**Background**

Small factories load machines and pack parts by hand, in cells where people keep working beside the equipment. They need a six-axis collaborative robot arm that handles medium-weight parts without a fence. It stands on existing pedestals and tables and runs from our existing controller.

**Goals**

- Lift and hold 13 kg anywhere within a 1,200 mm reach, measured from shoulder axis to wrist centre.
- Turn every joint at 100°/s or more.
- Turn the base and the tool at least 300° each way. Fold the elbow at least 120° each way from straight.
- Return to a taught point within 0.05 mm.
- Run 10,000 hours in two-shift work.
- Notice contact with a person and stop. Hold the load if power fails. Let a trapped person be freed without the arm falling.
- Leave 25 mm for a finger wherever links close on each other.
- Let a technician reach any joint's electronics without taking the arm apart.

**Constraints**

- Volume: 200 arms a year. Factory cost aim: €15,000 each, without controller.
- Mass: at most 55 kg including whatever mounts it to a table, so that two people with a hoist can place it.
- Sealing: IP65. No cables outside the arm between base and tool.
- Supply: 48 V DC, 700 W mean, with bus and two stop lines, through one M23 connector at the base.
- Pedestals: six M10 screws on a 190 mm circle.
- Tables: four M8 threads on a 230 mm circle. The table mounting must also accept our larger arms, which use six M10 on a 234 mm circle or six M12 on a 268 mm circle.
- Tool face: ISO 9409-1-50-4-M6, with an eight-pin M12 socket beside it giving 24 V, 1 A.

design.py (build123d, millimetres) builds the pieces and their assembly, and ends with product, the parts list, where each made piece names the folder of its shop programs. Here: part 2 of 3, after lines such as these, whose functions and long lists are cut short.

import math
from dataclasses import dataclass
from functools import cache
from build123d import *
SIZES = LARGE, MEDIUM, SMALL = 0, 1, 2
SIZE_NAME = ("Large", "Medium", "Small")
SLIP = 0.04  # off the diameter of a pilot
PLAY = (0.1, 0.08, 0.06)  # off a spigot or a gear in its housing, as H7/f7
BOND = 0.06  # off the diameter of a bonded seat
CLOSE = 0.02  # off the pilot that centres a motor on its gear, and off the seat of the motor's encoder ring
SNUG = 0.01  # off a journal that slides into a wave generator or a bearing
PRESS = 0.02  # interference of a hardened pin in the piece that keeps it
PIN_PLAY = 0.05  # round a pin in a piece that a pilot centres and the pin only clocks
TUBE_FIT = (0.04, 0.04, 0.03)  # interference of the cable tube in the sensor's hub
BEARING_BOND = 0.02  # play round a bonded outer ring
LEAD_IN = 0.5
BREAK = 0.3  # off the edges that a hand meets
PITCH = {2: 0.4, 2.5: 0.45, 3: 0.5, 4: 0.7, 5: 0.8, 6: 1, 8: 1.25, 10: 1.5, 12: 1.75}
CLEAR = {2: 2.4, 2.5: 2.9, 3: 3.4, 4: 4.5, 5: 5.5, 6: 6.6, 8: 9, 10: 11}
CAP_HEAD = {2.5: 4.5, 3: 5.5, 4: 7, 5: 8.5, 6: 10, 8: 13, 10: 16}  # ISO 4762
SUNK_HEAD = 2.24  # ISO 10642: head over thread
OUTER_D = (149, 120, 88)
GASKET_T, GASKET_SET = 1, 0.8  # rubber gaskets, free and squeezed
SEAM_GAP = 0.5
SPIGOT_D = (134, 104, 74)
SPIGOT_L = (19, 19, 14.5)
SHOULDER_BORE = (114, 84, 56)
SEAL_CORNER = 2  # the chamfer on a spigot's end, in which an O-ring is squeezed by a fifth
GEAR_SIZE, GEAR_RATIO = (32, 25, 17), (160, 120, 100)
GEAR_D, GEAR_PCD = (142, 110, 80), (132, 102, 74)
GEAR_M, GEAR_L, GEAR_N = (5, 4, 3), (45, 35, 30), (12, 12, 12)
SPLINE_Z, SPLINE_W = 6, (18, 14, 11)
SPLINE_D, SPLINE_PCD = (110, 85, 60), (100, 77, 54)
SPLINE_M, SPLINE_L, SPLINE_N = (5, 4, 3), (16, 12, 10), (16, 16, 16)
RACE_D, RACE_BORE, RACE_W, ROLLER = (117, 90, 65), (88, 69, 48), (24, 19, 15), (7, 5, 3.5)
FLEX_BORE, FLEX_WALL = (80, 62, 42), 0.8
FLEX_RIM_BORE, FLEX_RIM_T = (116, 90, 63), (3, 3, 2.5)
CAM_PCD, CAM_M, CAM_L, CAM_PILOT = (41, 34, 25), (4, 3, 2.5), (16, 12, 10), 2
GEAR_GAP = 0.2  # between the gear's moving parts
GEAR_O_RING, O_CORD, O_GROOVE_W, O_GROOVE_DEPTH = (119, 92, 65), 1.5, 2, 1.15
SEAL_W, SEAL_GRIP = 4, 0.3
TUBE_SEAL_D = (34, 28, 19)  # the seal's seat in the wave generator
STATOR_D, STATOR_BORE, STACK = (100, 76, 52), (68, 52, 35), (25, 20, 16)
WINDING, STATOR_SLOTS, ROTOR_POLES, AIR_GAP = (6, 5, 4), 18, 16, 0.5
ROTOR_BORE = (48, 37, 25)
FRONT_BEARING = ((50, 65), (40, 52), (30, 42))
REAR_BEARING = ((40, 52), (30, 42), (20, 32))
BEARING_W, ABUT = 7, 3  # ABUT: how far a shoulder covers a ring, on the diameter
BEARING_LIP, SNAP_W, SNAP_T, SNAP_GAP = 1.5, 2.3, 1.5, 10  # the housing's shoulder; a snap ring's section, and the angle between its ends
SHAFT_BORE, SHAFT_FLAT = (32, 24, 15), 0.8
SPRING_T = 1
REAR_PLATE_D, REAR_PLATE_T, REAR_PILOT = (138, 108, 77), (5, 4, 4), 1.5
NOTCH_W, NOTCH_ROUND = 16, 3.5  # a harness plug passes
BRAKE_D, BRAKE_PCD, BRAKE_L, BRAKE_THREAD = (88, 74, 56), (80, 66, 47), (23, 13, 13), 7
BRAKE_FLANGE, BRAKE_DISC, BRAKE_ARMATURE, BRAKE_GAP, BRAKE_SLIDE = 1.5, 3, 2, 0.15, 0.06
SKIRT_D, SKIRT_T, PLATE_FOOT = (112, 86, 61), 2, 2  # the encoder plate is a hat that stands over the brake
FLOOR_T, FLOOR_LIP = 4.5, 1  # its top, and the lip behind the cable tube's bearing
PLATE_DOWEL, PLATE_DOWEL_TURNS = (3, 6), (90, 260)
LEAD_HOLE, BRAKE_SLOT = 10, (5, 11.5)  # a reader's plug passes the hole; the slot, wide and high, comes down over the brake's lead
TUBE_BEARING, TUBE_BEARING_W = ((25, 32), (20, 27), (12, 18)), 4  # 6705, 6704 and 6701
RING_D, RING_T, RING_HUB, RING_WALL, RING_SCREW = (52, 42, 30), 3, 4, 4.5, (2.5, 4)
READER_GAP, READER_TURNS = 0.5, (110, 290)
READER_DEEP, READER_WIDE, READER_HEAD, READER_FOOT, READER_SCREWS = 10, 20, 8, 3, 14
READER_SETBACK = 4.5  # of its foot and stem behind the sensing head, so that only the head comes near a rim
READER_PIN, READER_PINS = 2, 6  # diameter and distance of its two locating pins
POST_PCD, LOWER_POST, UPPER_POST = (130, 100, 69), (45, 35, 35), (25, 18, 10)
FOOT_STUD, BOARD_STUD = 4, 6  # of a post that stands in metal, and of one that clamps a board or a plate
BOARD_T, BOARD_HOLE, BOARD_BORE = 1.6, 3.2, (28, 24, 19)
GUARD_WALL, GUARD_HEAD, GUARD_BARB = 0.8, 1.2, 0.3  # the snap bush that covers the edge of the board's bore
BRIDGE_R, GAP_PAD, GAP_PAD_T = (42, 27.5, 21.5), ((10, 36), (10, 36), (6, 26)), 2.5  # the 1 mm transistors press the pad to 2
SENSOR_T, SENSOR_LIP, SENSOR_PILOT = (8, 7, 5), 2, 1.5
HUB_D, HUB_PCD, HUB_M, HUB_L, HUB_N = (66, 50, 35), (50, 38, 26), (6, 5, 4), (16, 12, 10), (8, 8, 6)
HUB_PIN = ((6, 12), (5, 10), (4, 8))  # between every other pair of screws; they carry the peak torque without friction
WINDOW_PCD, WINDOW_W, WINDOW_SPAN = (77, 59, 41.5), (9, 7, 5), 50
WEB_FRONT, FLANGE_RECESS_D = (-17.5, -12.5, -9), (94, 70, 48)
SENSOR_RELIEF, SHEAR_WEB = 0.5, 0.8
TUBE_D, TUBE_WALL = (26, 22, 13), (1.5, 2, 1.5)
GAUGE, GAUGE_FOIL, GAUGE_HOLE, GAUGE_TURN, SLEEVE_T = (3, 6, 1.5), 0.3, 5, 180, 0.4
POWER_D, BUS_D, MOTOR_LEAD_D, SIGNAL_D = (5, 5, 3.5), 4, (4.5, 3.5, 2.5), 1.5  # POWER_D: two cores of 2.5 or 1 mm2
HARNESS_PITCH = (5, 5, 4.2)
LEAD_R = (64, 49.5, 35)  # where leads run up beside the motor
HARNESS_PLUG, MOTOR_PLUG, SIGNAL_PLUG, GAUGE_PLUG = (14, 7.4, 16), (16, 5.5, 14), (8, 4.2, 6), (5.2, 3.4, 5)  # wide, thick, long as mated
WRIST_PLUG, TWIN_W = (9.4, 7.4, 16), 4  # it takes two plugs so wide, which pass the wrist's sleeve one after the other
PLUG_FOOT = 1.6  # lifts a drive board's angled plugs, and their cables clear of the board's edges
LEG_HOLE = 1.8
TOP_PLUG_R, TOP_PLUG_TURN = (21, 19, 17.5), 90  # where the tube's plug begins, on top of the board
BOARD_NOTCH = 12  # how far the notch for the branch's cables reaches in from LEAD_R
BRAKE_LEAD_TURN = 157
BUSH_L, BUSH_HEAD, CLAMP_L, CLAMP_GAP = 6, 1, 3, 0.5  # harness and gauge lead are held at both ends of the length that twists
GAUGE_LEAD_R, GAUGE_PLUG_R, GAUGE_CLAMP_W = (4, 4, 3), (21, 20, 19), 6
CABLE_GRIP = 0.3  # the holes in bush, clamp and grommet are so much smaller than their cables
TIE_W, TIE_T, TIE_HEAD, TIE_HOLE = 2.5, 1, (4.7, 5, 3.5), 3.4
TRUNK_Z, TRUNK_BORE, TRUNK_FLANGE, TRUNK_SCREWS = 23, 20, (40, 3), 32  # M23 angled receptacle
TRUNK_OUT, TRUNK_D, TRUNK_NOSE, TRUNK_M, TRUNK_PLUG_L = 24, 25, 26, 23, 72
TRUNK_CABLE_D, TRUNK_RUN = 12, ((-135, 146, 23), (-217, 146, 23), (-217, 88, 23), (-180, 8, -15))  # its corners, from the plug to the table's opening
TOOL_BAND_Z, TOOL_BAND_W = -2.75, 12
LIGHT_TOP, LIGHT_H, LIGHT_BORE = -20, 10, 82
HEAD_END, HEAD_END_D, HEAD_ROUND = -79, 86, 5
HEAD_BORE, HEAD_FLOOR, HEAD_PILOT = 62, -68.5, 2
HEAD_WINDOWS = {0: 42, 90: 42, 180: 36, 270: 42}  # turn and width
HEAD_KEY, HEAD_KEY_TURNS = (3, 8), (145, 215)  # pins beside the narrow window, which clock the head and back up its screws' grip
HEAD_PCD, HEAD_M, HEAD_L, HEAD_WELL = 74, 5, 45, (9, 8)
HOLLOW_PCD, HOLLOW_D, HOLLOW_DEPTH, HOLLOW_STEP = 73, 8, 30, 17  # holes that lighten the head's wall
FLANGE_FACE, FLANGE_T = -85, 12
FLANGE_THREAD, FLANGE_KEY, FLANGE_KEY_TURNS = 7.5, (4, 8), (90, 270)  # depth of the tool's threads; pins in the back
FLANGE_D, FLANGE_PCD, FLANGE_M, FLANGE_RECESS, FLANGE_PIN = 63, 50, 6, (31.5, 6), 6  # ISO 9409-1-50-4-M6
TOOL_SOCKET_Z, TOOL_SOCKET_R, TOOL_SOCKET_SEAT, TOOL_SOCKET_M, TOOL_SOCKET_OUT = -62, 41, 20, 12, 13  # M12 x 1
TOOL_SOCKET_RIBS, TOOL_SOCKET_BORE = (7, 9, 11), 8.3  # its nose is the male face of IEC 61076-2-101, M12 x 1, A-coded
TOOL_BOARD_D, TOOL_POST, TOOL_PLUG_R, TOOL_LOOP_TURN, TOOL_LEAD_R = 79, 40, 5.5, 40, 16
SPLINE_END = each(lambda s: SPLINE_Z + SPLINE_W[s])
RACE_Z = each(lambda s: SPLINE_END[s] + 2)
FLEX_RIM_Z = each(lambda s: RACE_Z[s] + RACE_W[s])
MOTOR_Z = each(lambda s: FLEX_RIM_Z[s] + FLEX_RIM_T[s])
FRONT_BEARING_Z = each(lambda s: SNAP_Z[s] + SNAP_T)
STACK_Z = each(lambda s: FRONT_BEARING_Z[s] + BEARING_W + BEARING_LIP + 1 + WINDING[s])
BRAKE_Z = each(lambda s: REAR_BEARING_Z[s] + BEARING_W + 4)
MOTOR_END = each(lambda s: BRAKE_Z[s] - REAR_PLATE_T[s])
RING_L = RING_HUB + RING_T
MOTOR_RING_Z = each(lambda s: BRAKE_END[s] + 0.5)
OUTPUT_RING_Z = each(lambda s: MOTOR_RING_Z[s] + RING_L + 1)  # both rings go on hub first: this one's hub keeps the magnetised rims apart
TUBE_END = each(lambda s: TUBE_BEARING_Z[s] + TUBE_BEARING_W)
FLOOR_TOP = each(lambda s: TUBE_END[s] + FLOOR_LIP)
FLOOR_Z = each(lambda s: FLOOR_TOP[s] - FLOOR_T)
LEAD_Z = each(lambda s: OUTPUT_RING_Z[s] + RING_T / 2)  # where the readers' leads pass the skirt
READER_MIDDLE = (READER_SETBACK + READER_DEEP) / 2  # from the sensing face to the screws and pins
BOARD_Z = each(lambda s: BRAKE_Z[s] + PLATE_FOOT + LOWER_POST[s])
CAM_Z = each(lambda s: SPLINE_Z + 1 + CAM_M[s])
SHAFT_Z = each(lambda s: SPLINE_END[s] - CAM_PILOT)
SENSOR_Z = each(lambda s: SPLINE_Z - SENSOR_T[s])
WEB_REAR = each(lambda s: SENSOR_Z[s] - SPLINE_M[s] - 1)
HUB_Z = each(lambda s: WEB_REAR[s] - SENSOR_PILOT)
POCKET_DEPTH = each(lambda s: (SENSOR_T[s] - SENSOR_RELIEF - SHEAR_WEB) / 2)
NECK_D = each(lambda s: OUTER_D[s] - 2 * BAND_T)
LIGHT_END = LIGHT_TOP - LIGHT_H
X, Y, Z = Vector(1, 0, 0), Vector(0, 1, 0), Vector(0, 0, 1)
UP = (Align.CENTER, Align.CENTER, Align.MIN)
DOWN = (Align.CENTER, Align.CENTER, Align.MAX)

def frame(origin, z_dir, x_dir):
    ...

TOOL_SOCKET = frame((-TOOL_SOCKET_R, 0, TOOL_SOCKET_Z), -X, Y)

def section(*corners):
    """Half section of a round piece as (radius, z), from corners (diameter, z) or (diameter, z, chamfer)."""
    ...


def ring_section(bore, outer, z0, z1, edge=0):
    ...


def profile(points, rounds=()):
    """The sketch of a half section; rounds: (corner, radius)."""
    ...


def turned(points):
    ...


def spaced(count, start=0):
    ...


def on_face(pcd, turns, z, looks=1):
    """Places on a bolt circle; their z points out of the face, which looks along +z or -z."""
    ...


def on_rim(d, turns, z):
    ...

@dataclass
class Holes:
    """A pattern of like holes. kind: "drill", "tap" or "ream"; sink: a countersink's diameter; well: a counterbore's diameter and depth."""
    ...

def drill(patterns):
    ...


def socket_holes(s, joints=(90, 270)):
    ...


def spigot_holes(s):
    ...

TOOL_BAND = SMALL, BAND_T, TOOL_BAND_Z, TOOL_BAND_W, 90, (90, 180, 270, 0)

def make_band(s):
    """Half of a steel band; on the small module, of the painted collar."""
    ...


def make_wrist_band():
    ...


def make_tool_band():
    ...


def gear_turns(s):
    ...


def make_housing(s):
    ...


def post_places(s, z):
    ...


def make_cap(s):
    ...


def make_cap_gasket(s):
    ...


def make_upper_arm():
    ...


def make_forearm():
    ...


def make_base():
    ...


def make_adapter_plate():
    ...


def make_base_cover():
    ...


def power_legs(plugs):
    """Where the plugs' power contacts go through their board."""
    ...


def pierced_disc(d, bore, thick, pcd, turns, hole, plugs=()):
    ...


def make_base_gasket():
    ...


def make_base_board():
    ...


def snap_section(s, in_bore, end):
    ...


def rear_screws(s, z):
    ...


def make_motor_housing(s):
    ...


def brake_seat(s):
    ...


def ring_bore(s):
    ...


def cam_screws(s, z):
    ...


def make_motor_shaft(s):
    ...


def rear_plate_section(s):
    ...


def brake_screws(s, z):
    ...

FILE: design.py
def plate_dowels(s, z, looks=1):
    return on_face(POST_PCD[s], PLATE_DOWEL_TURNS, z, looks)


def rear_plate_holes(s):
    return [
        Holes("plate screws", rear_screws(s, BRAKE_Z[s]), "drill", CLEAR[3], REAR_PLATE_T[s], sink=SUNK_HEAD * 3 + 0.2),
        Holes("brake screws", brake_screws(s, BRAKE_Z[s]), "tap", 3, REAR_PLATE_T[s] + REAR_PILOT),
        Holes("posts", post_places(s, BRAKE_Z[s]), "tap", 3, REAR_PLATE_T[s]),
        Holes("dowels", plate_dowels(s, BRAKE_Z[s]), "ream", PLATE_DOWEL[0] - PRESS, REAR_PLATE_T[s]),
    ]


def notch_root(s):
    return STATOR_D[s] / 2 + 2.5


def notches(root, z, count=2):
    """The sketch of the notches for the harness and, across from it, the motor's leads."""
    with BuildSketch(Plane.XY.offset(z)) as sketch:
        with PolarLocations(root + NOTCH_W, count):
            RectangleRounded(2 * NOTCH_W, NOTCH_W, NOTCH_ROUND)
    return sketch.sketch


@cache
def make_rear_plate(s):
    with BuildPart() as plate:
        revolve(profile(rear_plate_section(s)), Axis.Z)
        extrude(notches(notch_root(s), MOTOR_END[s]), amount=REAR_PLATE_T[s], dir=Z, mode=Mode.SUBTRACT)
        drill(rear_plate_holes(s))
    return plate.part


def reader_place(s, turn):
    """The readers hang under the encoder plate's top."""
    return Rot(0, 0, turn) * frame((RING_D[s] / 2 + READER_GAP, 0, FLOOR_Z[s]), -Z, X)


def reader_pairs(s, apart, z=0):
    return [reader_place(s, turn) * Pos(READER_MIDDLE, side * apart / 2, z) for turn in READER_TURNS for side in (-1, 1)]


def encoder_plate_section(s):
    inner, foot, seat = SKIRT_D[s] - 2 * SKIRT_T, BRAKE_Z[s] + PLATE_FOOT, TUBE_BEARING[s][1] + BEARING_BOND
    lip = TUBE_BEARING[s][1] - 2 * FLOOR_LIP
    return section(
        (inner, BRAKE_Z[s], LEAD_IN), (REAR_PLATE_D[s], BRAKE_Z[s], 0.3), (REAR_PLATE_D[s], foot, 0.3), (SKIRT_D[s], foot), (SKIRT_D[s], FLOOR_TOP[s], LEAD_IN),
        (lip, FLOOR_TOP[s], 0.2), (lip, TUBE_END[s]), (seat, TUBE_END[s]), (seat, FLOOR_Z[s], 0.3), (inner, FLOOR_Z[s]))


def lead_holes(s):
    return on_rim(SKIRT_D[s], READER_TURNS, LEAD_Z[s])


def encoder_plate_holes(s):
    screws, pins = ([place * Rot(180, 0, 0) for place in reader_pairs(s, apart, -FLOOR_T)] for apart in (READER_SCREWS, READER_PINS))
    return [
        Holes("posts", on_face(POST_PCD[s], spaced(4, 45), BRAKE_Z[s], -1), "drill", CLEAR[3], PLATE_FOOT),
        Holes("dowels", plate_dowels(s, BRAKE_Z[s], -1), "ream", PLATE_DOWEL[0] + CLOSE, PLATE_FOOT),
        Holes("reader screws", screws, "tap", 2.5, FLOOR_T),
        Holes("reader pins", pins, "ream", READER_PIN, FLOOR_T),
        Holes("leads", lead_holes(s), "drill", LEAD_HOLE, SKIRT_T + 1),
    ]


def foot_notch_root(s):
    return SKIRT_D[s] / 2 + 0.5


@cache
def make_encoder_plate(s):
    """It carries the cable tube's bearing and both readers, and leads the transistors' heat to the motor housing."""
    with BuildPart() as plate:
        revolve(profile(encoder_plate_section(s)), Axis.Z)
        extrude(notches(foot_notch_root(s), BRAKE_Z[s]), amount=PLATE_FOOT, dir=Z, mode=Mode.SUBTRACT)
        with Locations(Pos(0, 0, BRAKE_Z[s]) * Rot(0, 0, BRAKE_LEAD_TURN)):
            Box(REAR_PLATE_D[s], *BRAKE_SLOT, align=(Align.MIN, Align.CENTER, Align.MIN), mode=Mode.SUBTRACT)
        drill(encoder_plate_holes(s))
    return plate.part


def tube_seat(s):
    return TUBE_BEARING[s][0]


def sensor_section(s):
    outer, lip, back = SPLINE_D[s] + 2 * SENSOR_LIP, SPLINE_Z + SENSOR_LIP, SPLINE_Z - SENSOR_RELIEF
    hub, relief = HUB_D[s] - SLIP, WINDOW_PCD[s] + WINDOW_W[s] + 1
    return section(
        (tube_seat(s), HUB_Z[s], 0.3), (hub, HUB_Z[s], LEAD_IN), (hub, SENSOR_Z[s]), (outer, SENSOR_Z[s], LEAD_IN), (outer, lip, 0.3), (SPLINE_D[s], lip, LEAD_IN),
        (SPLINE_D[s], SPLINE_Z), (relief, SPLINE_Z), (relief, back), (tube_seat(s), back))


def spline_screws(s, z):
    return on_face(SPLINE_PCD[s], spaced(SPLINE_N[s], 180 / SPLINE_N[s]), z, -1)


def hub_screws(s, z):
    return on_face(HUB_PCD[s], spaced(HUB_N[s], 180 / HUB_N[s]), z, -1)


def hub_pins(s, z):
    """Their holes are reamed through flange and sensor together, so that all pins go in and share the torque."""
    return on_face(HUB_PCD[s], spaced(HUB_N[s] // 2), z, -1)


def sensor_holes(s):
    return [
        Holes("spline screws", spline_screws(s, SENSOR_Z[s]), "drill", CLEAR[SPLINE_M[s]], SENSOR_T[s]),
        Holes("flange screws", hub_screws(s, HUB_Z[s]), "tap", HUB_M[s], SPLINE_Z - HUB_Z[s]),
        Holes("pins", hub_pins(s, HUB_Z[s]), "ream", HUB_PIN[s][0] - PRESS, HUB_PIN[s][1] / 2, blind=True),
    ]


@cache
def make_torque_sensor(s):
    """Four spokes carry the link. The webs between them close the gear's grease chamber, and lie in the plane that tilt leaves unstrained."""
    with BuildPart() as sensor:
        revolve(profile(sensor_section(s)), Axis.Z)
        for z in (SENSOR_Z[s], SENSOR_Z[s] + POCKET_DEPTH[s] + SHEAR_WEB):
            with BuildSketch(Plane.XY.offset(z)):
                for turn in spaced(4, 45):
                    SlotArc(Edge.make_circle(WINDOW_PCD[s] / 2, start_angle=turn - WINDOW_SPAN / 2, end_angle=turn + WINDOW_SPAN / 2), WINDOW_W[s])
            extrude(amount=POCKET_DEPTH[s], dir=Z, mode=Mode.SUBTRACT)
        drill(sensor_holes(s))
    return sensor.part


def tube_bore(s):
    return TUBE_D[s] - 2 * TUBE_WALL[s]


def output_flange_section(s):
    outer, land = SPIGOT_D[s] - PLAY[s], SEAL_W + 1
    heads, sensor = SPLINE_PCD[s] + CAP_HEAD[SPLINE_M[s]] + 2, SPLINE_D[s] + 2 * SENSOR_LIP + 2
    return section(
        (FLANGE_RECESS_D[s], -SPIGOT_L[s], LEAD_IN), (outer, -SPIGOT_L[s], SEAL_CORNER), (outer, land, 0.8), (sensor, land, 0.3), (sensor, SENSOR_Z[s] - 1), (heads, SENSOR_Z[s] - 1),
        (heads, WEB_REAR[s]), (HUB_D[s], WEB_REAR[s], 0.3), (HUB_D[s], HUB_Z[s]), (tube_bore(s), HUB_Z[s]), (tube_bore(s), WEB_FRONT[s], 1), (FLANGE_RECESS_D[s], WEB_FRONT[s]))


def gauge_hole(s):
    return on_face(WINDOW_PCD[s], [GAUGE_TURN], WEB_FRONT[s], -1)


def output_flange_holes(s):
    web = HUB_Z[s] - WEB_FRONT[s]
    return [
        Holes("sensor screws", hub_screws(s, WEB_FRONT[s]), "drill", CLEAR[HUB_M[s]], web),
        Holes("sensor pins", hub_pins(s, WEB_FRONT[s]), "ream", HUB_PIN[s][0], web),
        Holes("gauge lead", gauge_hole(s), "drill", GAUGE_HOLE, web + SENSOR_PILOT),
        *spigot_holes(s),
    ]


@cache
def make_output_flange(s):
    with BuildPart() as flange:
        revolve(profile(output_flange_section(s)), Axis.Z)
        drill(output_flange_holes(s))
    return flange.part


def cable_tube_section(s):
    front, rear, shoulder = tube_seat(s) + TUBE_FIT[s], tube_seat(s) - SNUG, SPLINE_Z - SENSOR_RELIEF
    return section(
        (tube_bore(s), HUB_Z[s]), (front, HUB_Z[s], 0.3), (front, shoulder), (TUBE_D[s], shoulder), (TUBE_D[s], OUTPUT_RING_Z[s], 0.2),
        (rear, OUTPUT_RING_Z[s]), (rear, TUBE_END[s], 0.3), (tube_bore(s), TUBE_END[s]))

@cache
def make_cable_tube(s):
    """The tube seal runs on it at the motor's speed, on a track that is hardened and plunge ground."""
    with BuildPart() as tube:
        revolve(profile(cable_tube_section(s)), Axis.Z)
    return tube.part


@cache
def make_drive_board(s):
    with BuildPart() as board:
        add(pierced_disc(REAR_PLATE_D[s], BOARD_BORE[s], BOARD_T, POST_PCD[s], spaced(4, 45), BOARD_HOLE, board_plugs(s).values()))
        with Locations(*(place * Pos(0, side * (tie_width(wide) + TIE_T) / 2, -BOARD_Z[s]) for place, wide in clamps(s).values() for side in (-1, 1))):
            Hole(TIE_HOLE / 2)
        if s != SMALL:
            extrude(notches(LEAD_R[s] - BOARD_NOTCH, 0, 1), amount=BOARD_T, dir=Z, mode=Mode.SUBTRACT)
    return board.part


# ---------------------------------------------------------------- tool head


def tool_adapter_section():
    s, skirt = SMALL, LIGHT_BORE - SLIP
    top, bottom, end = TOOL_BAND_Z + 0.25, TOOL_BAND_Z - TOOL_BAND_W - 0.25, LIGHT_END - HEAD_PILOT
    return section(
        (HEAD_BORE, end), (skirt, end, LEAD_IN), (skirt, LIGHT_TOP), (OUTER_D[s], LIGHT_TOP, 0.3), (OUTER_D[s], bottom, BREAK), (NECK_D[s], bottom), (NECK_D[s], top), (OUTER_D[s], top, BREAK),
        (OUTER_D[s], -SEAM_GAP, 0.3), (SPIGOT_D[s], -SEAM_GAP, LEAD_IN), (SPIGOT_D[s], -SPIGOT_L[s]), (SHOULDER_BORE[s], -SPIGOT_L[s], 0.3),
        (SHOULDER_BORE[s], LIGHT_TOP + 1), (HEAD_BORE, LIGHT_TOP + 1))


def head_screws(z):
    return on_face(HEAD_PCD, spaced(4, 45), z, -1)


def head_keys(z, looks):
    return on_face(HEAD_PCD, HEAD_KEY_TURNS, z, looks)


def tool_adapter_holes():
    radial, band, dowel = socket_holes(SMALL, TOOL_BAND[-1])
    dowel = Holes(dowel.name, dowel.places, "ream", dowel.d, -SPIGOT_L[SMALL] - LIGHT_TOP)
    screws = Holes("head screws", head_screws(LIGHT_END - HEAD_PILOT), "tap", HEAD_M, 8, blind=True)
    return [radial, band, dowel, screws, Holes("head pins", head_keys(LIGHT_END - HEAD_PILOT, -1), "ream", HEAD_KEY[0] + PIN_PLAY, HEAD_KEY[1] / 2 + 0.5, blind=True)]


@cache
def make_tool_adapter():
    with BuildPart() as adapter:
        revolve(profile(tool_adapter_section()), Axis.Z)
        with Locations((0, 0, LIGHT_TOP)):  # four windows let the lamps shine into the light ring
            for turn, wide in HEAD_WINDOWS.items():
                Box(OUTER_D[SMALL] / 2, wide, 2 * LIGHT_H, rotation=(0, 0, turn), align=(Align.MIN, Align.CENTER, Align.MAX), mode=Mode.SUBTRACT)
        drill(tool_adapter_holes())
    return adapter.part


def light_ring_section():
    return ring_section(LIGHT_BORE + 0.1, OUTER_D[SMALL], LIGHT_END + GASKET_SET, LIGHT_TOP - GASKET_SET, 0.3)


@cache
def make_light_ring():
    with BuildPart() as ring:
        revolve(profile(light_ring_section()), Axis.Z)
    return ring.part


LIGHT_GASKET = LIGHT_BORE + 0.2, OUTER_D[SMALL] - 0.4


@cache
def make_light_gasket():
    return turned(ring_section(*LIGHT_GASKET, 0, GASKET_T))


def tool_head_section():
    recess, seat = FLANGE_FACE + FLANGE_T, LIGHT_END - HEAD_PILOT
    return section(
        (FLANGE_D, HEAD_END, LEAD_IN), (HEAD_END_D, HEAD_END), (OUTER_D[SMALL], LIGHT_END, BREAK), (LIGHT_BORE, LIGHT_END, LEAD_IN), (LIGHT_BORE, seat),
        (HEAD_BORE, seat, 0.3), (HEAD_BORE, HEAD_FLOOR), (FLANGE_RECESS[0], HEAD_FLOOR), (FLANGE_RECESS[0], recess), (FLANGE_D, recess))


HEAD_ROUNDS = (((HEAD_END_D / 2, HEAD_END), HEAD_ROUND),)


def flange_screws(z):
    return on_face(FLANGE_PCD, spaced(4, 22.5), z)


def tool_posts(z):
    return on_face(FLANGE_PCD, spaced(4, 67.5), z)


def flange_keys(z, looks=1):
    """Their holes are reamed through the head's floor and the flange together."""
    return on_face(FLANGE_PCD, FLANGE_KEY_TURNS, z, looks)


def head_hollows():
    """Between the screws, except on the socket's side."""
    turns = [side + HOLLOW_STEP * (k - 1.5) for side in (-90, 0, 90) for k in range(4)]
    return Holes("lightening holes", on_face(HOLLOW_PCD, turns, LIGHT_END - HEAD_PILOT), "drill", HOLLOW_D, HOLLOW_DEPTH, blind=True)


def head_key_holes():
    return Holes("adapter's pins", head_keys(LIGHT_END - HEAD_PILOT, 1), "ream", HEAD_KEY[0] - PRESS, HEAD_KEY[1] / 2, blind=True)


def tool_head_holes():
    floor = HEAD_FLOOR - FLANGE_FACE - FLANGE_T
    return [
        Holes("head screws", head_screws(HEAD_END), "drill", CLEAR[HEAD_M], LIGHT_END - HEAD_END, well=HEAD_WELL),
        Holes("flange screws", on_face(FLANGE_PCD, spaced(4, 22.5), HEAD_FLOOR - floor, -1), "drill", CLEAR[4], floor),
        Holes("posts", on_face(FLANGE_PCD, spaced(4, 67.5), HEAD_FLOOR - floor, -1), "tap", 3, floor),
        Holes("flange pins", flange_keys(HEAD_FLOOR - floor, -1), "ream", FLANGE_KEY[0] - PRESS, floor),
        Holes("tool socket", [TOOL_SOCKET * Pos(0, 0, 3)], "tap", TOOL_SOCKET_M, TOOL_SOCKET_R + 4 - HEAD_BORE / 2, well=(TOOL_SOCKET_SEAT, 3), fine_pitch=1),
    ]


@cache
def make_tool_head():
    with BuildPart() as head:
        revolve(profile(tool_head_section(), HEAD_ROUNDS), Axis.Z)
        drill([*tool_head_holes(), head_hollows(), head_key_holes()])
    return head.part


def tool_flange_section():
    back, floor = FLANGE_FACE + FLANGE_T, FLANGE_FACE + FLANGE_RECESS[1]
    return section((0, floor), (FLANGE_RECESS[0], floor), (FLANGE_RECESS[0], FLANGE_FACE, LEAD_IN), (FLANGE_D - SLIP, FLANGE_FACE, LEAD_IN), (FLANGE_D - SLIP, back, SEAL_CORNER), (0, back))


def tool_flange_holes():
    return [
        Holes("tool screws", on_face(FLANGE_PCD, spaced(4, 45), FLANGE_FACE, -1), "tap", FLANGE_M, FLANGE_THREAD, blind=True),
        Holes("tool dowel", on_face(FLANGE_PCD, [0], FLANGE_FACE, -1), "ream", FLANGE_PIN, FLANGE_PIN, blind=True),
        Holes("head screws", flange_screws(FLANGE_FACE + FLANGE_T), "tap", 4, 6.6, blind=True),
        Holes("pins", flange_keys(FLANGE_FACE + FLANGE_T), "ream", FLANGE_KEY[0], FLANGE_KEY[1] / 2, blind=True),
    ]


@cache
def make_tool_flange():
    with BuildPart() as flange:
        revolve(profile(tool_flange_section()), Axis.Z)
        drill(tool_flange_holes())
    return flange.part


@cache
def make_tool_board():
    with BuildPart() as board:
        with BuildSketch():  # four arms reach into the adapter's windows
            for turn, wide in HEAD_WINDOWS.items():
                Rectangle(TOOL_BOARD_D / 2, wide - 2, rotation=turn, align=(Align.MIN, Align.CENTER))
            Circle(TOOL_BOARD_D / 2, mode=Mode.INTERSECT)
            fillet(vertices().filter_by(lambda v: math.hypot(v.X, v.Y) < HEAD_BORE / 2), 1.5)
            with Locations(*tool_posts(0)):
                Circle(BOARD_HOLE / 2, mode=Mode.SUBTRACT)
            with Locations(*power_legs(TOOL_PLUGS.values())):
                Circle(LEG_HOLE / 2, mode=Mode.SUBTRACT)
        extrude(amount=BOARD_T)
    return board.part


# ---------------------------------------------------------------- bought units


def raceway(s, gap):
    """The split between the crossed roller bearing's rings, with its row of rollers on the inner one."""
    middle, d = RACE_Z[s] + RACE_W[s] / 2, RACE_D[s] + gap
    return [(d, middle - ROLLER[s] / 2), (d + ROLLER[s], middle), (d, middle + ROLLER[s] / 2)]


@cache
def make_gear_outer_ring(s):
    bore = RACE_D[s] + 2 * GEAR_GAP
    points = section((bore, RACE_Z[s]), *raceway(s, 2 * GEAR_GAP), (bore, FLEX_RIM_Z[s]), (GEAR_D[s] - PLAY[s], FLEX_RIM_Z[s]), (GEAR_D[s] - PLAY[s], RACE_Z[s]))
    with BuildPart() as ring:
        revolve(profile(points), Axis.Z)
        drill([Holes("screws", on_face(GEAR_PCD[s], gear_turns(s), RACE_Z[s], -1), "drill", CLEAR[GEAR_M[s]], RACE_W[s])])
    return ring.part


@cache
def make_gear_inner_ring(s):
    end = FLEX_RIM_Z[s] - 1
    return turned(section((RACE_BORE[s], SPLINE_END[s]), (RACE_D[s], SPLINE_END[s]), *raceway(s, 0), (RACE_D[s], end), (RACE_BORE[s], end)))


def spline_thread(s):
    return SPLINE_L[s] - SENSOR_T[s] + 2


@cache
def make_circular_spline(s):
    bore = FLEX_BORE[s] + 2 * (FLEX_WALL + GEAR_GAP)
    with BuildPart() as spline:
        revolve(profile(section((bore, SPLINE_Z), (SPLINE_D[s] - SLIP, SPLINE_Z, 0.3), (SPLINE_D[s] - SLIP, SPLINE_END[s]), (bore, SPLINE_END[s]))), Axis.Z)
        drill([Holes("threads", spline_screws(s, SPLINE_Z), "tap", SPLINE_M[s], spline_thread(s))])
    return spline.part


@cache
def make_flexspline(s):
    outer, web, rim = FLEX_BORE[s] + 2 * FLEX_WALL, FLEX_RIM_Z[s] + 0.6, GEAR_D[s] - PLAY[s]
    points = section(
        (FLEX_BORE[s], SPLINE_Z + 2), (outer, SPLINE_Z + 2), (outer, web), (FLEX_RIM_BORE[s], web), (FLEX_RIM_BORE[s], FLEX_RIM_Z[s]), (rim, FLEX_RIM_Z[s]),
        (rim, MOTOR_Z[s], 0.3), (FLEX_RIM_BORE[s], MOTOR_Z[s]), (FLEX_RIM_BORE[s], web + FLEX_WALL), (FLEX_BORE[s], web + FLEX_WALL))
    with BuildPart() as hat:
        revolve(profile(points), Axis.Z)
        drill([Holes("screws", on_face(GEAR_PCD[s], gear_turns(s), FLEX_RIM_Z[s], -1), "drill", CLEAR[GEAR_M[s]], FLEX_RIM_T[s])])
    return hat.part


@cache
def make_wave_generator(s):
    outer, pilot = FLEX_BORE[s] - 2 * GEAR_GAP, FRONT_BEARING[s][0]
    balls = outer * 0.88
    points = section(
        (TUBE_SEAL_D[s], CAM_Z[s], 0.3), (outer, CAM_Z[s], 0.3), (outer, SPLINE_END[s], 0.3), (pilot, SPLINE_END[s], 0.3), (pilot, SHAFT_Z[s]),
        (SHAFT_BORE[s], SHAFT_Z[s]), (SHAFT_BORE[s], CAM_Z[s] + SEAL_W), (TUBE_SEAL_D[s], CAM_Z[s] + SEAL_W))
    with BuildPart() as cam:
        revolve(profile(points), Axis.Z)
        for z in (CAM_Z[s], SPLINE_END[s] - 1):  # the flexible bearing's row of balls, between its rings
            revolve(profile(ring_section(balls - 2, balls + 2, z, z + 1)), Axis.Z, mode=Mode.SUBTRACT)
        drill([Holes("screws", cam_screws(s, CAM_Z[s]), "drill", CLEAR[CAM_M[s]], SHAFT_Z[s] - CAM_Z[s])])
    return cam.part


@cache
def make_stator(s):
    with BuildPart() as stator:
        with BuildSketch(Plane.XY.offset(STACK_Z[s])):
            Circle((STATOR_D[s] - BOND) / 2)
            Circle(STATOR_BORE[s] / 2, mode=Mode.SUBTRACT)
            with PolarLocations(STATOR_BORE[s] / 2, STATOR_SLOTS):
                Rectangle(2, 1.2, mode=Mode.SUBTRACT)
        extrude(amount=STACK[s])
    return stator.part


@cache
def make_winding(s):
    with BuildPart() as heads:
        for z in (STACK_Z[s] - WINDING[s], STACK_Z[s] + STACK[s]):
            revolve(profile(ring_section(STATOR_BORE[s] + 3, STATOR_D[s] - 4, z, z + WINDING[s], 1)), Axis.Z)
    return heads.part


@cache
def make_rotor(s):
    outer = STATOR_BORE[s] / 2 - AIR_GAP
    with BuildPart() as rotor:
        with BuildSketch(Plane.XY.offset(STACK_Z[s])):
            Circle(outer)
            Circle(ROTOR_BORE[s] / 2, mode=Mode.SUBTRACT)
            with PolarLocations(outer, ROTOR_POLES):
                Rectangle(4, 0.6, mode=Mode.SUBTRACT)
        extrude(amount=STACK[s])
    return rotor.part


@cache
def make_bearing_ring(bore, outer, wide, inner):
    """One ring of a sealed thin ball bearing: the inner one with the row of balls, the outer one with their groove."""
    pitch, side, middle, ball = (bore + outer) / 2, -1 if inner else 1, wide / 2, wide / 3
    seat, face, near = (bore if inner else outer), pitch + side * ball, pitch + side * 0.05
    balls = [(near, middle - 0.75 * ball), (near + ball, middle - ball / 3), (near + ball, middle + ball / 3), (near, middle + 0.75 * ball)]
    return turned(section((seat, 0, 0.3), (face, 0), (face, 0.5), (near, 0.5), *balls, (near, wide - 0.5), (face, wide - 0.5), (face, wide), (seat, wide, 0.3)))


@cache
def make_lip_seal(shaft, outer):
    """Its open side, toward which the lip seals, looks along +z."""
    lip, heel, rim = shaft - SEAL_GRIP, outer - 2, outer + SEAL_GRIP
    return turned(section((rim, 0), (rim, SEAL_W), (heel, SEAL_W), (heel, 1), (shaft + 2.4, 1), (shaft + 2.4, 3.2), (lip, 2.6), (shaft + 0.8, 0)))


@cache
def make_o_ring(bore):
    with BuildPart() as ring:
        Torus((bore + O_CORD) / 2, O_CORD / 2)
    return ring.part


@cache
def make_snap_ring(s, in_bore):
    with BuildPart() as ring:
        revolve(profile(snap_section(s, in_bore, FRONT_BEARING_Z[s])), Axis.Z, 360 - SNAP_GAP)
    return ring.part


@cache
def make_gap_pad(s):
    with BuildPart() as pad:
        Box(*GAP_PAD[s], GAP_PAD_T, align=UP)
    return pad.part


@cache
def make_wave_spring(s):
    return turned(ring_section(REAR_BEARING[s][1] - 3.6, REAR_BEARING[s][1] - 0.4, 0, SPRING_T))


def brake_stations(s):
    """Where the disc, the armature and the coil begin."""
    disc = BRAKE_Z[s] + BRAKE_FLANGE
    return disc, disc + BRAKE_DISC, disc + BRAKE_DISC + BRAKE_ARMATURE


@cache
def make_brake_plates(s):
    """Friction flange, spacer ring and armature."""
    disc, armature, coil = brake_stations(s)
    bore, rim = brake_seat(s) + 7, BRAKE_PCD[s] - 5
    with BuildPart() as plates:
        revolve(profile(section((bore, BRAKE_Z[s]), (BRAKE_D[s], BRAKE_Z[s]), (BRAKE_D[s], coil), (bore, coil), (bore, armature), (rim, armature), (rim, disc), (bore, disc))), Axis.Z)
        drill([Holes("screws", brake_screws(s, coil), "drill", CLEAR[3], coil - BRAKE_Z[s])])
    return plates.part


@cache
def make_brake_coil(s):
    coil, end = brake_stations(s)[2], BRAKE_Z[s] + BRAKE_L[s]
    bore = brake_seat(s) + 3
    with BuildPart() as body:
        revolve(profile(ring_section(bore, BRAKE_D[s], coil, end, 0.4)), Axis.Z)
        revolve(profile(ring_section(bore + 6, BRAKE_PCD[s] - 9, coil, coil + 0.5)), Axis.Z, mode=Mode.SUBTRACT)  # the potted coil lies a little low
        drill([Holes("screws", brake_screws(s, end), "drill", CLEAR[3], end - coil)])
    return body.part


@cache
def make_brake_disc(s):
    """It slides on the shaft's two flats, so that the armature can press it against the friction flange."""
    disc, armature, coil = brake_stations(s)
    with BuildPart() as rotor:
        with Locations((0, 0, disc + BRAKE_GAP / 2)):
            Cylinder(BRAKE_PCD[s] / 2 - 3.5, BRAKE_DISC - BRAKE_GAP, align=UP)
        with Locations((0, 0, BRAKE_Z[s])):
            Cylinder(brake_seat(s) / 2 + 2.5, coil - BRAKE_Z[s] - 0.5, align=UP)
        with BuildSketch(Plane.XY.offset(BRAKE_Z[s])):
            Circle((bore := brake_seat(s) + BRAKE_SLIDE) / 2)
            Rectangle(bore - 2 * SHAFT_FLAT, bore, mode=Mode.INTERSECT)
        extrude(amount=BRAKE_L[s], mode=Mode.SUBTRACT)
    return rotor.part


def ring_screw(r):
    """The place of an encoder ring's set screw, so far from the axis."""
    return on_rim(2 * r, [180], RING_HUB - RING_SCREW[0] / 2 - 0.5)[0]


@cache
def make_encoder_ring(s, bore):
    hub = bore + 2 * RING_WALL
    with BuildPart() as ring:
        revolve(profile(section((bore, 0, 0.2), (hub, 0, 0.2), (hub, RING_HUB), (RING_D[s], RING_HUB, 0.2), (RING_D[s], RING_L, 0.2), (bore, RING_L))), Axis.Z)
        drill([Holes("set screw", [ring_screw(hub / 2)], "tap", RING_SCREW[0], RING_WALL + 1)])
    return ring.part


@cache
def make_reader(high, reach):
    """Its sensing head is as high as a ring's rim, ends so far from the foot's face, and faces that rim alone."""
    with BuildPart() as reader:
        with Locations((READER_SETBACK / 2, 0, reach)):
            Box(READER_SETBACK, READER_HEAD, RING_T, align=DOWN)
        with Locations((READER_MIDDLE, 0, 0)):
            Box(READER_DEEP - READER_SETBACK, READER_WIDE, READER_FOOT, align=UP)
            Box(READER_DEEP - READER_SETBACK, READER_HEAD, high, align=UP)
            with GridLocations(0, READER_SCREWS, 1, 2):
                Hole(CLEAR[2.5] / 2)
            with GridLocations(0, READER_PINS, 1, 2):
                Cylinder((READER_PIN - CLOSE) / 2, READER_PIN, align=DOWN)
    return reader.part


READER_HIGH = (FLOOR_Z[LARGE] - MOTOR_RING_Z[LARGE] - RING_HUB, FLOOR_Z[LARGE] - OUTPUT_RING_Z[LARGE])
READER_REACH = tuple(FLOOR_Z[LARGE] - ring[LARGE] - RING_HUB for ring in (MOTOR_RING_Z, OUTPUT_RING_Z))


@cache
def make_sleeve(s):
    return turned(ring_section(tube_bore(s) - 2 * SLEEVE_T, tube_bore(s) - BOND, WEB_FRONT[s], TUBE_END[s] + 0.5))


@cache
def make_grommet(hole, bore, long):
    head, shank = hole + 1.4, hole + 0.2
    return turned(section((bore, 1), (head, 1, 0.4), (head, 0), (shank, 0), (shank, -long, 0.4), (bore, -long)))


@cache
def make_edge_guard(s):
    """Its head lies on the board at z = 0, and its barb catches below."""
    hole, end = BOARD_BORE[s], -BOARD_T - 1.3
    bore, head, shank, barb = hole - 2 * GUARD_WALL, hole + 2 * GUARD_HEAD, hole - 0.1, hole + 2 * GUARD_BARB
    points = section((bore, GUARD_WALL), (head, GUARD_WALL), (head, 0), (shank, 0), (shank, -BOARD_T - 0.1), (barb, -BOARD_T - 0.1), (hole - 0.4, end), (bore, end))
    with BuildPart() as guard:
        revolve(profile(points, ((points[0], GUARD_WALL),)), Axis.Z)
    return guard.part


@cache
def make_gauges(s):
    """A foil ring with a potted shear gauge on each web, and the amplifiers on a spoke."""
    with BuildPart() as gauges:
        revolve(profile(ring_section(WINDOW_PCD[s] - GAUGE[0], WINDOW_PCD[s] + GAUGE[0], -GAUGE_FOIL, 0)), Axis.Z)
        with PolarLocations(WINDOW_PCD[s] / 2, 4, 45):
            Box(GAUGE[0] - 1, GAUGE[1], POCKET_DEPTH[s], align=UP)
        with PolarLocations(WINDOW_PCD[s] / 2, 1, GAUGE_TURN):
            Box(GAUGE[0] + 1, *GAUGE[1:], align=DOWN)
    return gauges.part


def strand(s, side):
    """Diameter and offset along y of the power cable (side 1) or the bus cable (-1), in the harness of size s."""
    return POWER_D[s] if side > 0 else BUS_D, side * HARNESS_PITCH[s] / 2


@cache
def make_cable_bush(s):
    """It is clipped round the threaded cables, and pressed into the sleeve's mouth up to its head."""
    with BuildPart() as bush:
        shank, head = tube_bore(s) - 2 * SLEEVE_T + 0.2, tube_bore(s) + 4
        revolve(profile(section((0, -BUSH_HEAD), (head, -BUSH_HEAD), (head, 0), (shank, 0), (shank, BUSH_L, 0.4), (0, BUSH_L))), Axis.Z)
        for d, y in (strand(s, 1), strand(s, -1)):
            with Locations((0, y)):
                Hole((d - CABLE_GRIP) / 2)
        with PolarLocations(GAUGE_LEAD_R[s], 1, GAUGE_TURN):
            Hole((SIGNAL_D - CABLE_GRIP) / 2)
    return bush.part


def clamp_width(s):
    return HARNESS_PITCH[s] + POWER_D[s] + 3


def clamps(s):
    """Place and width of the harness's and the gauge lead's clamp: on the board, just ahead of their plugs. They go on once those are plugged."""
    ahead = CLAMP_GAP + CLAMP_L / 2
    return {f"{SIZE_NAME[s]} cable": (on_board(s, TOP_PLUG_TURN, TOP_PLUG_R[s] - ahead), clamp_width(s)),
            "Gauge lead": (on_board(s, TOP_PLUG_TURN + 180, GAUGE_PLUG_R[s] - ahead), GAUGE_CLAMP_W)}


def tie_width(wide):
    """Inside the drawn tie, which squeezes a clamp by the same amount as that squeezes its cables."""
    return wide - CABLE_GRIP


@cache
def make_clamp(wide, plug, strands):
    high = PLUG_FOOT + plug[1]
    with BuildPart() as clamp:
        with BuildSketch(Plane.YZ):
            with Locations((0, high / 2)):
                RectangleRounded(wide, high, 1.5)
            for d, y in strands:
                with Locations((y, high - plug[1] / 2)):
                    Circle((d - CABLE_GRIP) / 2, mode=Mode.SUBTRACT)
        extrude(amount=CLAMP_L / 2, both=True)
    return clamp.part


@cache
def make_cable_tie(clamp, plug):
    """Drawn round a clamp, through the board's two holes."""
    wide, high = tie_width(clamp), BOARD_T + PLUG_FOOT + plug[1] - CABLE_GRIP / 2
    with BuildPart() as tie:
        with BuildSketch(Plane.YZ):
            with Locations((0, high / 2 - BOARD_T)):
                RectangleRounded(wide + 2 * TIE_T, high + 2 * TIE_T, 1 + TIE_T)
                RectangleRounded(wide, high, 1, mode=Mode.SUBTRACT)
        extrude(amount=TIE_W / 2, both=True)
        with Locations(((TIE_W - TIE_HEAD[0]) / 2, 0, high - BOARD_T + TIE_T / 2)):
            Box(*TIE_HEAD, align=UP)
    return tie.part


@cache
def make_plug(sizes, angled, foot):
    """A keyed socket with its plug, or its twin plugs, in it; it stands on the board, or lies on it and takes its cable from -x."""
    wide, thick, long = sizes
    pitch, count, each_wide = (HARNESS_PITCH[SMALL], 2, TWIN_W) if sizes == WRIST_PLUG else (0, 1, wide - 1.2)
    with BuildPart() as plug:
        with Locations(frame((long, 0, foot + thick / 2), -X, Z) if angled else Location()):
            with Locations((-foot / 2, 0, 0)):
                Box(thick + foot, wide, long / 2, align=UP)
            with GridLocations(0, pitch, 1, count):
                Box(thick - 1.2, each_wide, long, align=UP)
                with Locations((thick / 2 - 0.6, 0, 0)):  # key and latch
                    Box(1.2, wide / 4, 0.8 * long, align=UP)
    return plug.part


TRUNK_MOUTH = frame((-TRUNK_NOSE, 0, TRUNK_OUT), -X, Y)


@cache
def make_trunk_socket():
    side, thick = TRUNK_FLANGE
    with BuildPart() as socket:
        with BuildSketch():
            RectangleRounded(side, side, 3)
            with PolarLocations(TRUNK_SCREWS / math.sqrt(2), 4, 45):
                Circle(CLEAR[3] / 2, mode=Mode.SUBTRACT)
        extrude(amount=thick)
        add(turned(section((0, 0), (TRUNK_D - 3, 0), (TRUNK_D - 3, 8), (TRUNK_D + 1, 10), (TRUNK_D + 1, TRUNK_OUT + TRUNK_D / 2 + 1, 3), (0, TRUNK_OUT + TRUNK_D / 2 + 1))))
        Cylinder(TRUNK_BORE / 2 - 0.5, 4, align=DOWN)
        with Locations(TRUNK_MOUTH):
            add(turned(section((0, -TRUNK_NOSE), (TRUNK_D, -TRUNK_NOSE), (TRUNK_D, -8, 0.5), (TRUNK_M, -8), (TRUNK_M, 10, 0.5), (0, 10))))
    return socket.part


@cache
def make_trunk_plug():
    """Coupling nut, body and gland nut of the straight M23 plug."""
    end = TRUNK_PLUG_L
    points = section((0, 10), (TRUNK_M, 10), (TRUNK_M, -4), (26, -4, 0.5), (26, 20, 1), (22, 20), (22, 23), (25, 23, 1), (25, end - 18, 2), (19, end - 18), (19, end - 16), (23, end - 16, 1), (23, end, 3), (TRUNK_CABLE_D, end), (TRUNK_CABLE_D, end - 6), (0, end - 6))
    with BuildPart() as plug:
        revolve(profile(points), Axis.Z)
        with Locations((0, 0, 7)):
            with PolarLocations(13, 18):
                Box(1, 1.2, 18, mode=Mode.SUBTRACT)
    return plug.part


@cache
def make_tool_socket():
    m, out, bore = TOOL_SOCKET_M, TOOL_SOCKET_OUT, TOOL_SOCKET_BORE
    with BuildPart() as socket:
        revolve(profile(section((0, -9), (m, -9, 0.5), (m, 0), (17, 0), (17, 3, 0.5), (m, 3), (m, out, 0.8), (bore, out), (bore, out - 6), (0, out - 6))), Axis.Z)
        for z in TOOL_SOCKET_RIBS:
            revolve(profile(ring_section(m - 0.8, m + 1, z - 0.4, z + 0.4)), Axis.Z, mode=Mode.SUBTRACT)
        with Locations((0, 0, out - 6)):
            with PolarLocations(2.75, 8):
                Cylinder(0.4, 5, align=UP)
    return socket.part


@cache
def make_screw(standard, m, length):
    with BuildPart() as screw:
        tip = [(m, -length, 0.1 * m), (0, -length)]
        if standard == "ISO4762":
            top, points = m, section((0, m), (CAP_HEAD[m], m, 0.1 * m), (CAP_HEAD[m], 0), (m, 0), *tip)
        elif standard == "ISO4026":
            top, points = 0, section((0, 0), (m, 0), *tip)
        elif standard == "ISO7380":
            top, points = 0.55 * m, section((0, 0.55 * m), (m, 0.55 * m), (1.6 * m, 0.3 * m), (1.9 * m, 0.08 * m), (1.9 * m, 0), (m, 0), *tip)
        else:
            top, points = 0, section((0, 0), (SUNK_HEAD * m, 0), (m, (1 - SUNK_HEAD) * m / 2), *tip)
        revolve(profile(points), Axis.Z)
        with BuildSketch(Plane.XY.offset(top)):
            RegularPolygon({"ISO4762": 0.4, "ISO4026": 0.25}.get(standard, 0.32) * m, 6, major_radius=False)
        extrude(amount=-0.4 * m, mode=Mode.SUBTRACT)
    return screw.part


@cache
def make_standoff(length, stud):
    with BuildPart() as post:
        with BuildSketch():
            RegularPolygon(5.5 / 2, 6, major_radius=False, rotation=30)
        extrude(amount=length)
        with Locations((0, 0, length)):
            Hole(3 / 2, 7 if stud else length)
        if stud:
            Cylinder(3 / 2, stud, align=DOWN)
    return post.part


@cache
def make_dowel(d, length):
    return turned(section((0, 0), (d, 0, 0.1 * d), (d, length, 0.1 * d), (0, length)))


@cache
def make_washer():
    return turned(ring_section(10.5, 20, 0, 2))


# ---------------------------------------------------------------- parts list

SILVER, PARTS, SHAPES = "#b9bbc0 paint", {}, {}


def made(name, material, finish, make, *sizes):
    PARTS[name] = {"folder": name.lower().replace(" ", "_"), "material": material, "finish": finish}
    SHAPES[name] = (make, sizes)

def bought(name, unit, material, finish, grams, make, *sizes, **more):
    PARTS[name] = {"bought": unit, "material": material, "finish": finish, "grams": grams, **more}
    SHAPES[name] = (make, sizes)


def standard(name, unit, make, *sizes, **more):
    PARTS[name] = {"bought": unit, **more}
    SHAPES[name] = (make, sizes)
    return name


def cap_screw(m, length):
    return standard(f"Socket screw M{m}x{length}", f"ISO4762 M{m}x{length}", make_screw, "ISO4762", m, length)


def set_screw(m, length):
    return standard(f"Set screw M{m}x{length}", f"ISO4026 M{m}x{length}", make_screw, "ISO4026", m, length)


def sunk_screw(m, length):
    return standard(f"Countersunk screw M{m}x{length}", f"ISO10642 M{m}x{length}", make_screw, "ISO10642", m, length, finish="stainless steel")


def sealing_screw(head, form, m, length, patch=False):
    name, grip = f"Sealing {head} screw M{m}x{length}", (SUNK_HEAD - 1) * m / 2 * (form == "ISO10642")
    unit = f"{head} sealing screw M{m} x {length} with an O-ring under its head{' and a nylon locking patch' * patch}, stainless"
    bought(name, unit, "stainless steel 304", "stainless steel", round(0.0055 * m * m * (length + 2 * m), 1), make_screw, form, m, length, threads=[thread(m, Pos(), -grip, -length, True)])
    return name


def o_ring(bore):
    return standard(f"O-ring {bore}x{O_CORD}", f"ORING {bore}x{O_CORD}", make_o_ring, bore)


def corner_seal(bench, d, z, looks, way):
    """The O-ring in the corner of a bore d whose floor lies at z."""
    bench.put(o_ring(round(d - 2 * O_CORD)), way, 30, [Pos(0, 0, z + looks * 0.55)])


def hard_pin(d, length):
    name = f"Hardened pin {d}x{length}"
    bought(name, f"hardened dowel pin {d} m6 x {length}, steel, ISO 8734", "bearing steel", "ground steel", round(0.006 * d * d * length, 1), make_dowel, d, length)
    return name


def dowel(d, length):
    return standard(f"Dowel {d}x{length}", f"ISO2338 {d}x{length}", make_dowel, d, length)


def thread(m, place, start, end, male=False, pitch=None):
    return {"male": male, "d": m, "pitch": pitch or PITCH[m], "from": list((place * Pos(0, 0, start)).position), "to": list((place * Pos(0, 0, end)).position)}


def standoff(length, stud=FOOT_STUD):
    name = f"{'Standoff' if stud else 'Tapped spacer'} M3x{length}"
    threads = [thread(3, Pos(), length, length - 7), thread(3, Pos(), 0, -stud, True)] if stud else [thread(3, Pos(), length, 0)]
    unit = f"male-female hexagon standoff M3 x {length} + {stud}" if stud else f"hexagon standoff M3 x {length}"
    bought(name, unit + ", 5.5 across flats, brass", "brass", "brass", round(0.22 * length, 1), make_standoff, length, stud, threads=threads)
    return name


def bearing(bore, outer, wide=BEARING_W):
    unit, grams = f"thin section bearing {bore} x {outer} x {wide}, radial, sealed", round((outer**2 - bore**2) * wide * 0.00207, 1)
    names = [f"Bearing {bore}x{outer} {ring} ring" for ring in ("outer", "inner")]
    for name, inner in zip(names, (False, True)):
        bought(name, unit, "bearing steel", "ground steel", grams, make_bearing_ring, bore, outer, wide, inner)
    return names


# Lasting torque of each motor in N m, its watts, and its brake's torque and watts
MOTOR_TORQUE, MOTOR_WATTS, BRAKE_TORQUE, BRAKE_WATTS = (3, 1.6, 0.5), (1000, 600, 175), (5, 3, 0.8), (12, 9, 6)
# RATED is the lesser of the gear's limit for the mean over a moving cycle and of the motor's lasting torque through the gear at 80%; PEAK is the gear's.
# The motors give 385, 155 and 40 N m at the joints for any time, and so lift and hold 13 kg anywhere in the reach.
# The controller keeps each joint's cubic mean torque under RATED, so 13 kg at full stretch (J2 330 N m) is for a part of each cycle, not for all of it.
# The gears last 10,000 h at 178, 87 and 31 N m and 2,000 rpm; longer or shorter with the cube of the cycle's mean torque, and 2,500 h, the small one 4,600 h, if that is at RATED.
# Size 32 is the largest gear that goes into the large housing; size 40 is 170 mm across.
RATED, PEAK, SPEED = (280, 140, 40), (480, 215, 70), (120, 180, 200)

for s, size in enumerate(SIZE_NAME):
    made(f"{size} housing", "aluminium A356", SILVER, make_housing, s)
    made(f"{size} cap", "PC-ABS", SILVER, make_cap, s)
    made(f"{size} cap gasket", "foam", "#a4a6ab rubber", make_cap_gasket, s)  # closed-cell EPDM, self-adhesive
    made(f"{size} motor housing", "aluminium 6061-T6", "aluminium", make_motor_housing, s)
    made(f"{size} motor shaft", "alloy steel 42CrMo4", "steel", make_motor_shaft, s)
    made(f"{size} rear plate", "aluminium 6061-T6", "aluminium", make_rear_plate, s)
    made(f"{size} encoder plate", "aluminium 6061-T6", "aluminium", make_encoder_plate, s)
    made(f"{size} torque sensor", "alloy steel 42CrMo4", "blackened steel", make_torque_sensor, s)
    made(f"{size} output flange", "aluminium 7075-T6", "anodised aluminium", make_output_flange, s)
    made(f"{size} cable tube", "alloy steel 42CrMo4", "steel", make_cable_tube, s)
    made(f"{size} drive board", "FR4", "green", make_drive_board, s)
    gear = f"high-torque strain wave reducer, hat type on a sealed crossed roller bearing, size {GEAR_SIZE[s]}, {GEAR_RATIO[s]} to 1, {(281, 140, 51)[s]} N m mean, {(484, 217, 70)[s]} N m peak"
    bought(f"{size} output bearing outer ring", gear, "bearing steel", "blackened steel", (850, 410, 175)[s], make_gear_outer_ring, s)
    bought(f"{size} output bearing inner ring", gear, "bearing steel", "ground steel", (920, 420, 190)[s], make_gear_inner_ring, s)
    bought(f"{size} flexspline", gear, "alloy steel", "bright steel", (220, 130, 68)[s], make_flexspline, s)
    bought(f"{size} circular spline", gear, "ductile iron", "grey steel", (570, 250, 115)[s], make_circular_spline, s,
           threads=[thread(SPLINE_M[s], p, 0, -spline_thread(s)) for p in spline_screws(s, SPLINE_Z)])
    bought(f"{size} wave generator", gear, "bearing steel", "bright steel", (360, 165, 50)[s], make_wave_generator, s)
    motor = f"frameless torque motor {STATOR_D[s]} x {STACK[s]}, 48 V, {MOTOR_TORQUE[s]} N m, {MOTOR_WATTS[s]} W, with thermistor"
    bought(f"{size} stator", motor, "laminated silicon steel", "steel", (520, 240, 90)[s], make_stator, s)
    bought(f"{size} winding", motor, "copper, potted", "copper", (260, 120, 40)[s], make_winding, s)
    bought(f"{size} rotor", motor, "steel ring with neodymium magnets", "nickel", (320, 145, 48)[s], make_rotor, s)
    brake = f"spring-applied brake {BRAKE_TORQUE[s]} N m, 48 V {BRAKE_WATTS[s]} W, hollow, {BRAKE_D[s]} x {BRAKE_L[s]}"
    bought(f"{size} brake coil", brake, "mild steel S235", "zinc steel", (480, 150, 85)[s], make_brake_coil, s)
    bought(f"{size} brake armature", brake, "mild steel S235", "grey steel", (155, 115, 70)[s], make_brake_plates, s)
    bought(f"{size} brake disc", brake, "steel hub, disc with linings", "black linings", (40, 28, 15)[s], make_brake_disc, s)
    for side, bore in (("motor", ring_bore(s)), ("output", tube_seat(s))):
        grams = round(0.006 * ((RING_D[s] ** 2 - bore**2) * RING_T + ((bore + 2 * RING_WALL) ** 2 - bore**2) * RING_HUB))
        bought(f"{size} {side} encoder ring", f"magnetic encoder ring {RING_D[s]} x {bore} on a set-screw hub, absolute 20 bit", "steel with a magnetic rim", "black", grams, make_encoder_ring, s, bore,
               threads=[thread(RING_SCREW[0], ring_screw(bore / 2), RING_WALL, 0)])
    # The slim lip seals are moulded to order by a seal maker
    bought(f"{size} output seal", f"rotary shaft seal {SPIGOT_D[s]} x {GEAR_D[s] + 1} x {SEAL_W}, nbr", "rubber", "black rubber", (9, 6, 4)[s], make_lip_seal, SPIGOT_D[s], GEAR_D[s] + 1)
    bought(f"{size} shaft seal", "rotary shaft seal {} x {} x {}, nbr".format(*FRONT_BEARING[s], SEAL_W), "rubber", "black rubber", (6, 4, 3)[s], make_lip_seal, *FRONT_BEARING[s])
    bought(f"{size} tube seal", f"rotary shaft seal {TUBE_D[s]} x {TUBE_SEAL_D[s]} x {SEAL_W}, nbr", "rubber", "black rubber", (2, 1.4, 0.8)[s], make_lip_seal, TUBE_D[s], TUBE_SEAL_D[s])
    bought(f"{size} wave spring", f"wave washer for a {REAR_BEARING[s][1]} mm bearing, 60 N at {SPRING_T} mm, 2.5 mm free", "spring steel", "steel", 1, make_wave_spring, s)
    for seat, in_bore in (("shaft", False), ("housing", True)):
        d = FRONT_BEARING[s][in_bore]
        unit = f"flat wire snap ring for a {d} mm {'bore, SB' if in_bore else 'shaft, SW'} {d}, {SNAP_W} x {SNAP_T}"
        bought(f"{size} {seat} snap ring", unit, "spring steel", "blackened steel", round(0.024 * d * SNAP_W * SNAP_T, 1), make_snap_ring, s, in_bore, flexible=True)
    bought(f"{size} edge guard", f"snap bush for a {BOARD_BORE[s]} mm hole in a {BOARD_T} mm panel, nylon", "pa66", "black plastic", (0.4, 0.3, 0.25)[s], make_edge_guard, s, flexible=True)
    bought(f"{size} cable sleeve", f"protective sleeve {tube_bore(s):g} x {SLEEVE_T}, cut to length", "pa66", "white plastic", (11, 7, 4)[s], make_sleeve, s)
    bought(f"{size} gap pad", "self-adhesive thermal gap pad {} x {} x {}, 5 W/mK".format(*GAP_PAD[s], GAP_PAD_T), "silicone", "blue rubber", (2.7, 2.7, 1.2)[s], make_gap_pad, s)
    bought(f"{size} gauge ring", "two full bridges of semiconductor shear gauges on a foil ring, an amplifier each, 5 V, 0.5 to 4.5 V out", "polyimide foil, potted", "brown plastic", 0.5, make_gauges, s)
    bought(f"{size} cable bush", f"split strain relief bush with a head, for a {tube_bore(s) - 2 * SLEEVE_T:g} mm bore and three cables", "rubber", "black rubber", (3, 1.7, 0.5)[s], make_cable_bush, s)
    bought(f"{size} cable clamp", f"split rubber insert for two cables of {POWER_D[s]} and {BUS_D} mm", "rubber", "black rubber", 0.3, make_clamp, clamp_width(s), HARNESS_PLUG, (strand(s, 1), strand(s, -1)))
    bought(f"{size} cable tie", f"releasable cable tie {TIE_W} x 100, nylon, 80 N", "pa66", "white plastic", 0.2, make_cable_tie, clamp_width(s), HARNESS_PLUG, flexible=True)

made("Large band half", "stainless steel 304", "#9a9284 stainless steel", make_band, LARGE)
made("Medium band half", "stainless steel 304", "#9a9284 stainless steel", make_band, MEDIUM)
made("Collar half", "aluminium 5052-H32", SILVER, make_band, SMALL)
made("Wrist band half", "aluminium 5052-H32", SILVER, make_wrist_band)
made("Tool band quarter", "stainless steel 304", "#9a9284 stainless steel", make_tool_band)
made("Adapter plate", "aluminium 6061-T6", "anodised aluminium", make_adapter_plate)
made("Base", "aluminium A356", SILVER, make_base)
made("Base cover", "aluminium 5052-H32", "aluminium", make_base_cover)
made("Base gasket", "rubber EPDM", "black rubber", make_base_gasket)
made("Base board", "FR4", "green", make_base_board)
made("Upper arm", "aluminium A356", "#222226 paint", make_upper_arm)
made("Forearm", "aluminium A356", SILVER, make_forearm)
made("Tool adapter", "aluminium 6061-T6", SILVER, make_tool_adapter)
made("Light ring", "acrylic", "#2a30ff plastic", make_light_ring)
made("Light gasket", "rubber EPDM", "#c9ccd8 rubber", make_light_gasket)
made("Tool head", "aluminium 6061-T6", SILVER, make_tool_head)
made("Tool flange", "aluminium 7075-T6", "anodised aluminium", make_tool_flange)
made("Tool board", "FR4", "green", make_tool_board)
for side, high, reach, count in zip(("Motor", "Output"), READER_HIGH, READER_REACH, ("single turn", "turn counter kept without power")):
    unit = f"magnetic encoder reader, {high:g} mm high with a {RING_T} mm sensing head, {count}, SPI with chip select and 3.3 V three-state output, 5 V 0.1 A"
    bought(f"{side} encoder reader", unit, "potted circuit board", "green", 3, make_reader, high, reach)
bought("Grommet", f"split rubber grommet for a {GAUGE_HOLE} mm hole", "rubber", "black rubber", 0.1, make_grommet, GAUGE_HOLE, SIGNAL_D - CABLE_GRIP, 5.5)
bought("Lead grommet", f"split rubber grommet for a {LEAD_HOLE} mm hole", "rubber", "black rubber", 0.3, make_grommet, LEAD_HOLE, SIGNAL_D + 1, SKIRT_T + 1)
bought("Gauge lead clamp", f"split rubber insert for a cable of {SIGNAL_D} mm", "rubber", "black rubber", 0.1, make_clamp, GAUGE_CLAMP_W, GAUGE_PLUG, ((SIGNAL_D, 0),))
bought("Gauge lead tie", f"releasable cable tie {TIE_W} x 100, nylon, 80 N", "pa66", "white plastic", 0.2, make_cable_tie, GAUGE_CLAMP_W, GAUGE_PLUG, flexible=True)
# Each board connector is one piece, soldered to its board
for name, unit, finish, grams, sizes, foot in (
        ("Harness plug", "upright, 40 A pair and 6 contacts of 2 A", "black plastic", 4, HARNESS_PLUG, 0),
        ("Angled harness plug", "angled, 40 A pair and 6 contacts of 2 A", "black plastic", 4, HARNESS_PLUG, 0),
        ("Angled joint plug", "angled, raised, 40 A pair and 6 contacts of 2 A", "black plastic", 4, HARNESS_PLUG, PLUG_FOOT),
        ("Angled wrist plug", "angled, raised, twin: a 12 A pair, and 6 contacts of 2 A", "black plastic", 2, WRIST_PLUG, PLUG_FOOT),
        ("Motor plug", "upright, 3 contacts of 35 A and 2 for the thermistor", "yellow plastic", 3, MOTOR_PLUG, 0),
        ("Signal plug", "upright, 6 contacts, 2 A", "white plastic", 0.4, SIGNAL_PLUG, 0),
        ("Angled signal plug", "angled, raised, 4 contacts, 1 A", "white plastic", 0.1, GAUGE_PLUG, PLUG_FOOT)):  # its plug passes the output flange's hole
    bought(name, f"keyed board connector with its plug, {unit}", "pa66", finish, grams, make_plug, sizes, name.startswith("Angled"), foot)
bought("Trunk socket", "M23 angled hybrid receptacle with flange gasket, 48 V 40 A, two stop lines and bus, IP67", "zinc die casting", "nickel", 110, make_trunk_socket,
       threads=[thread(TRUNK_M, TRUNK_MOUTH, -6, 10, True, 1)])
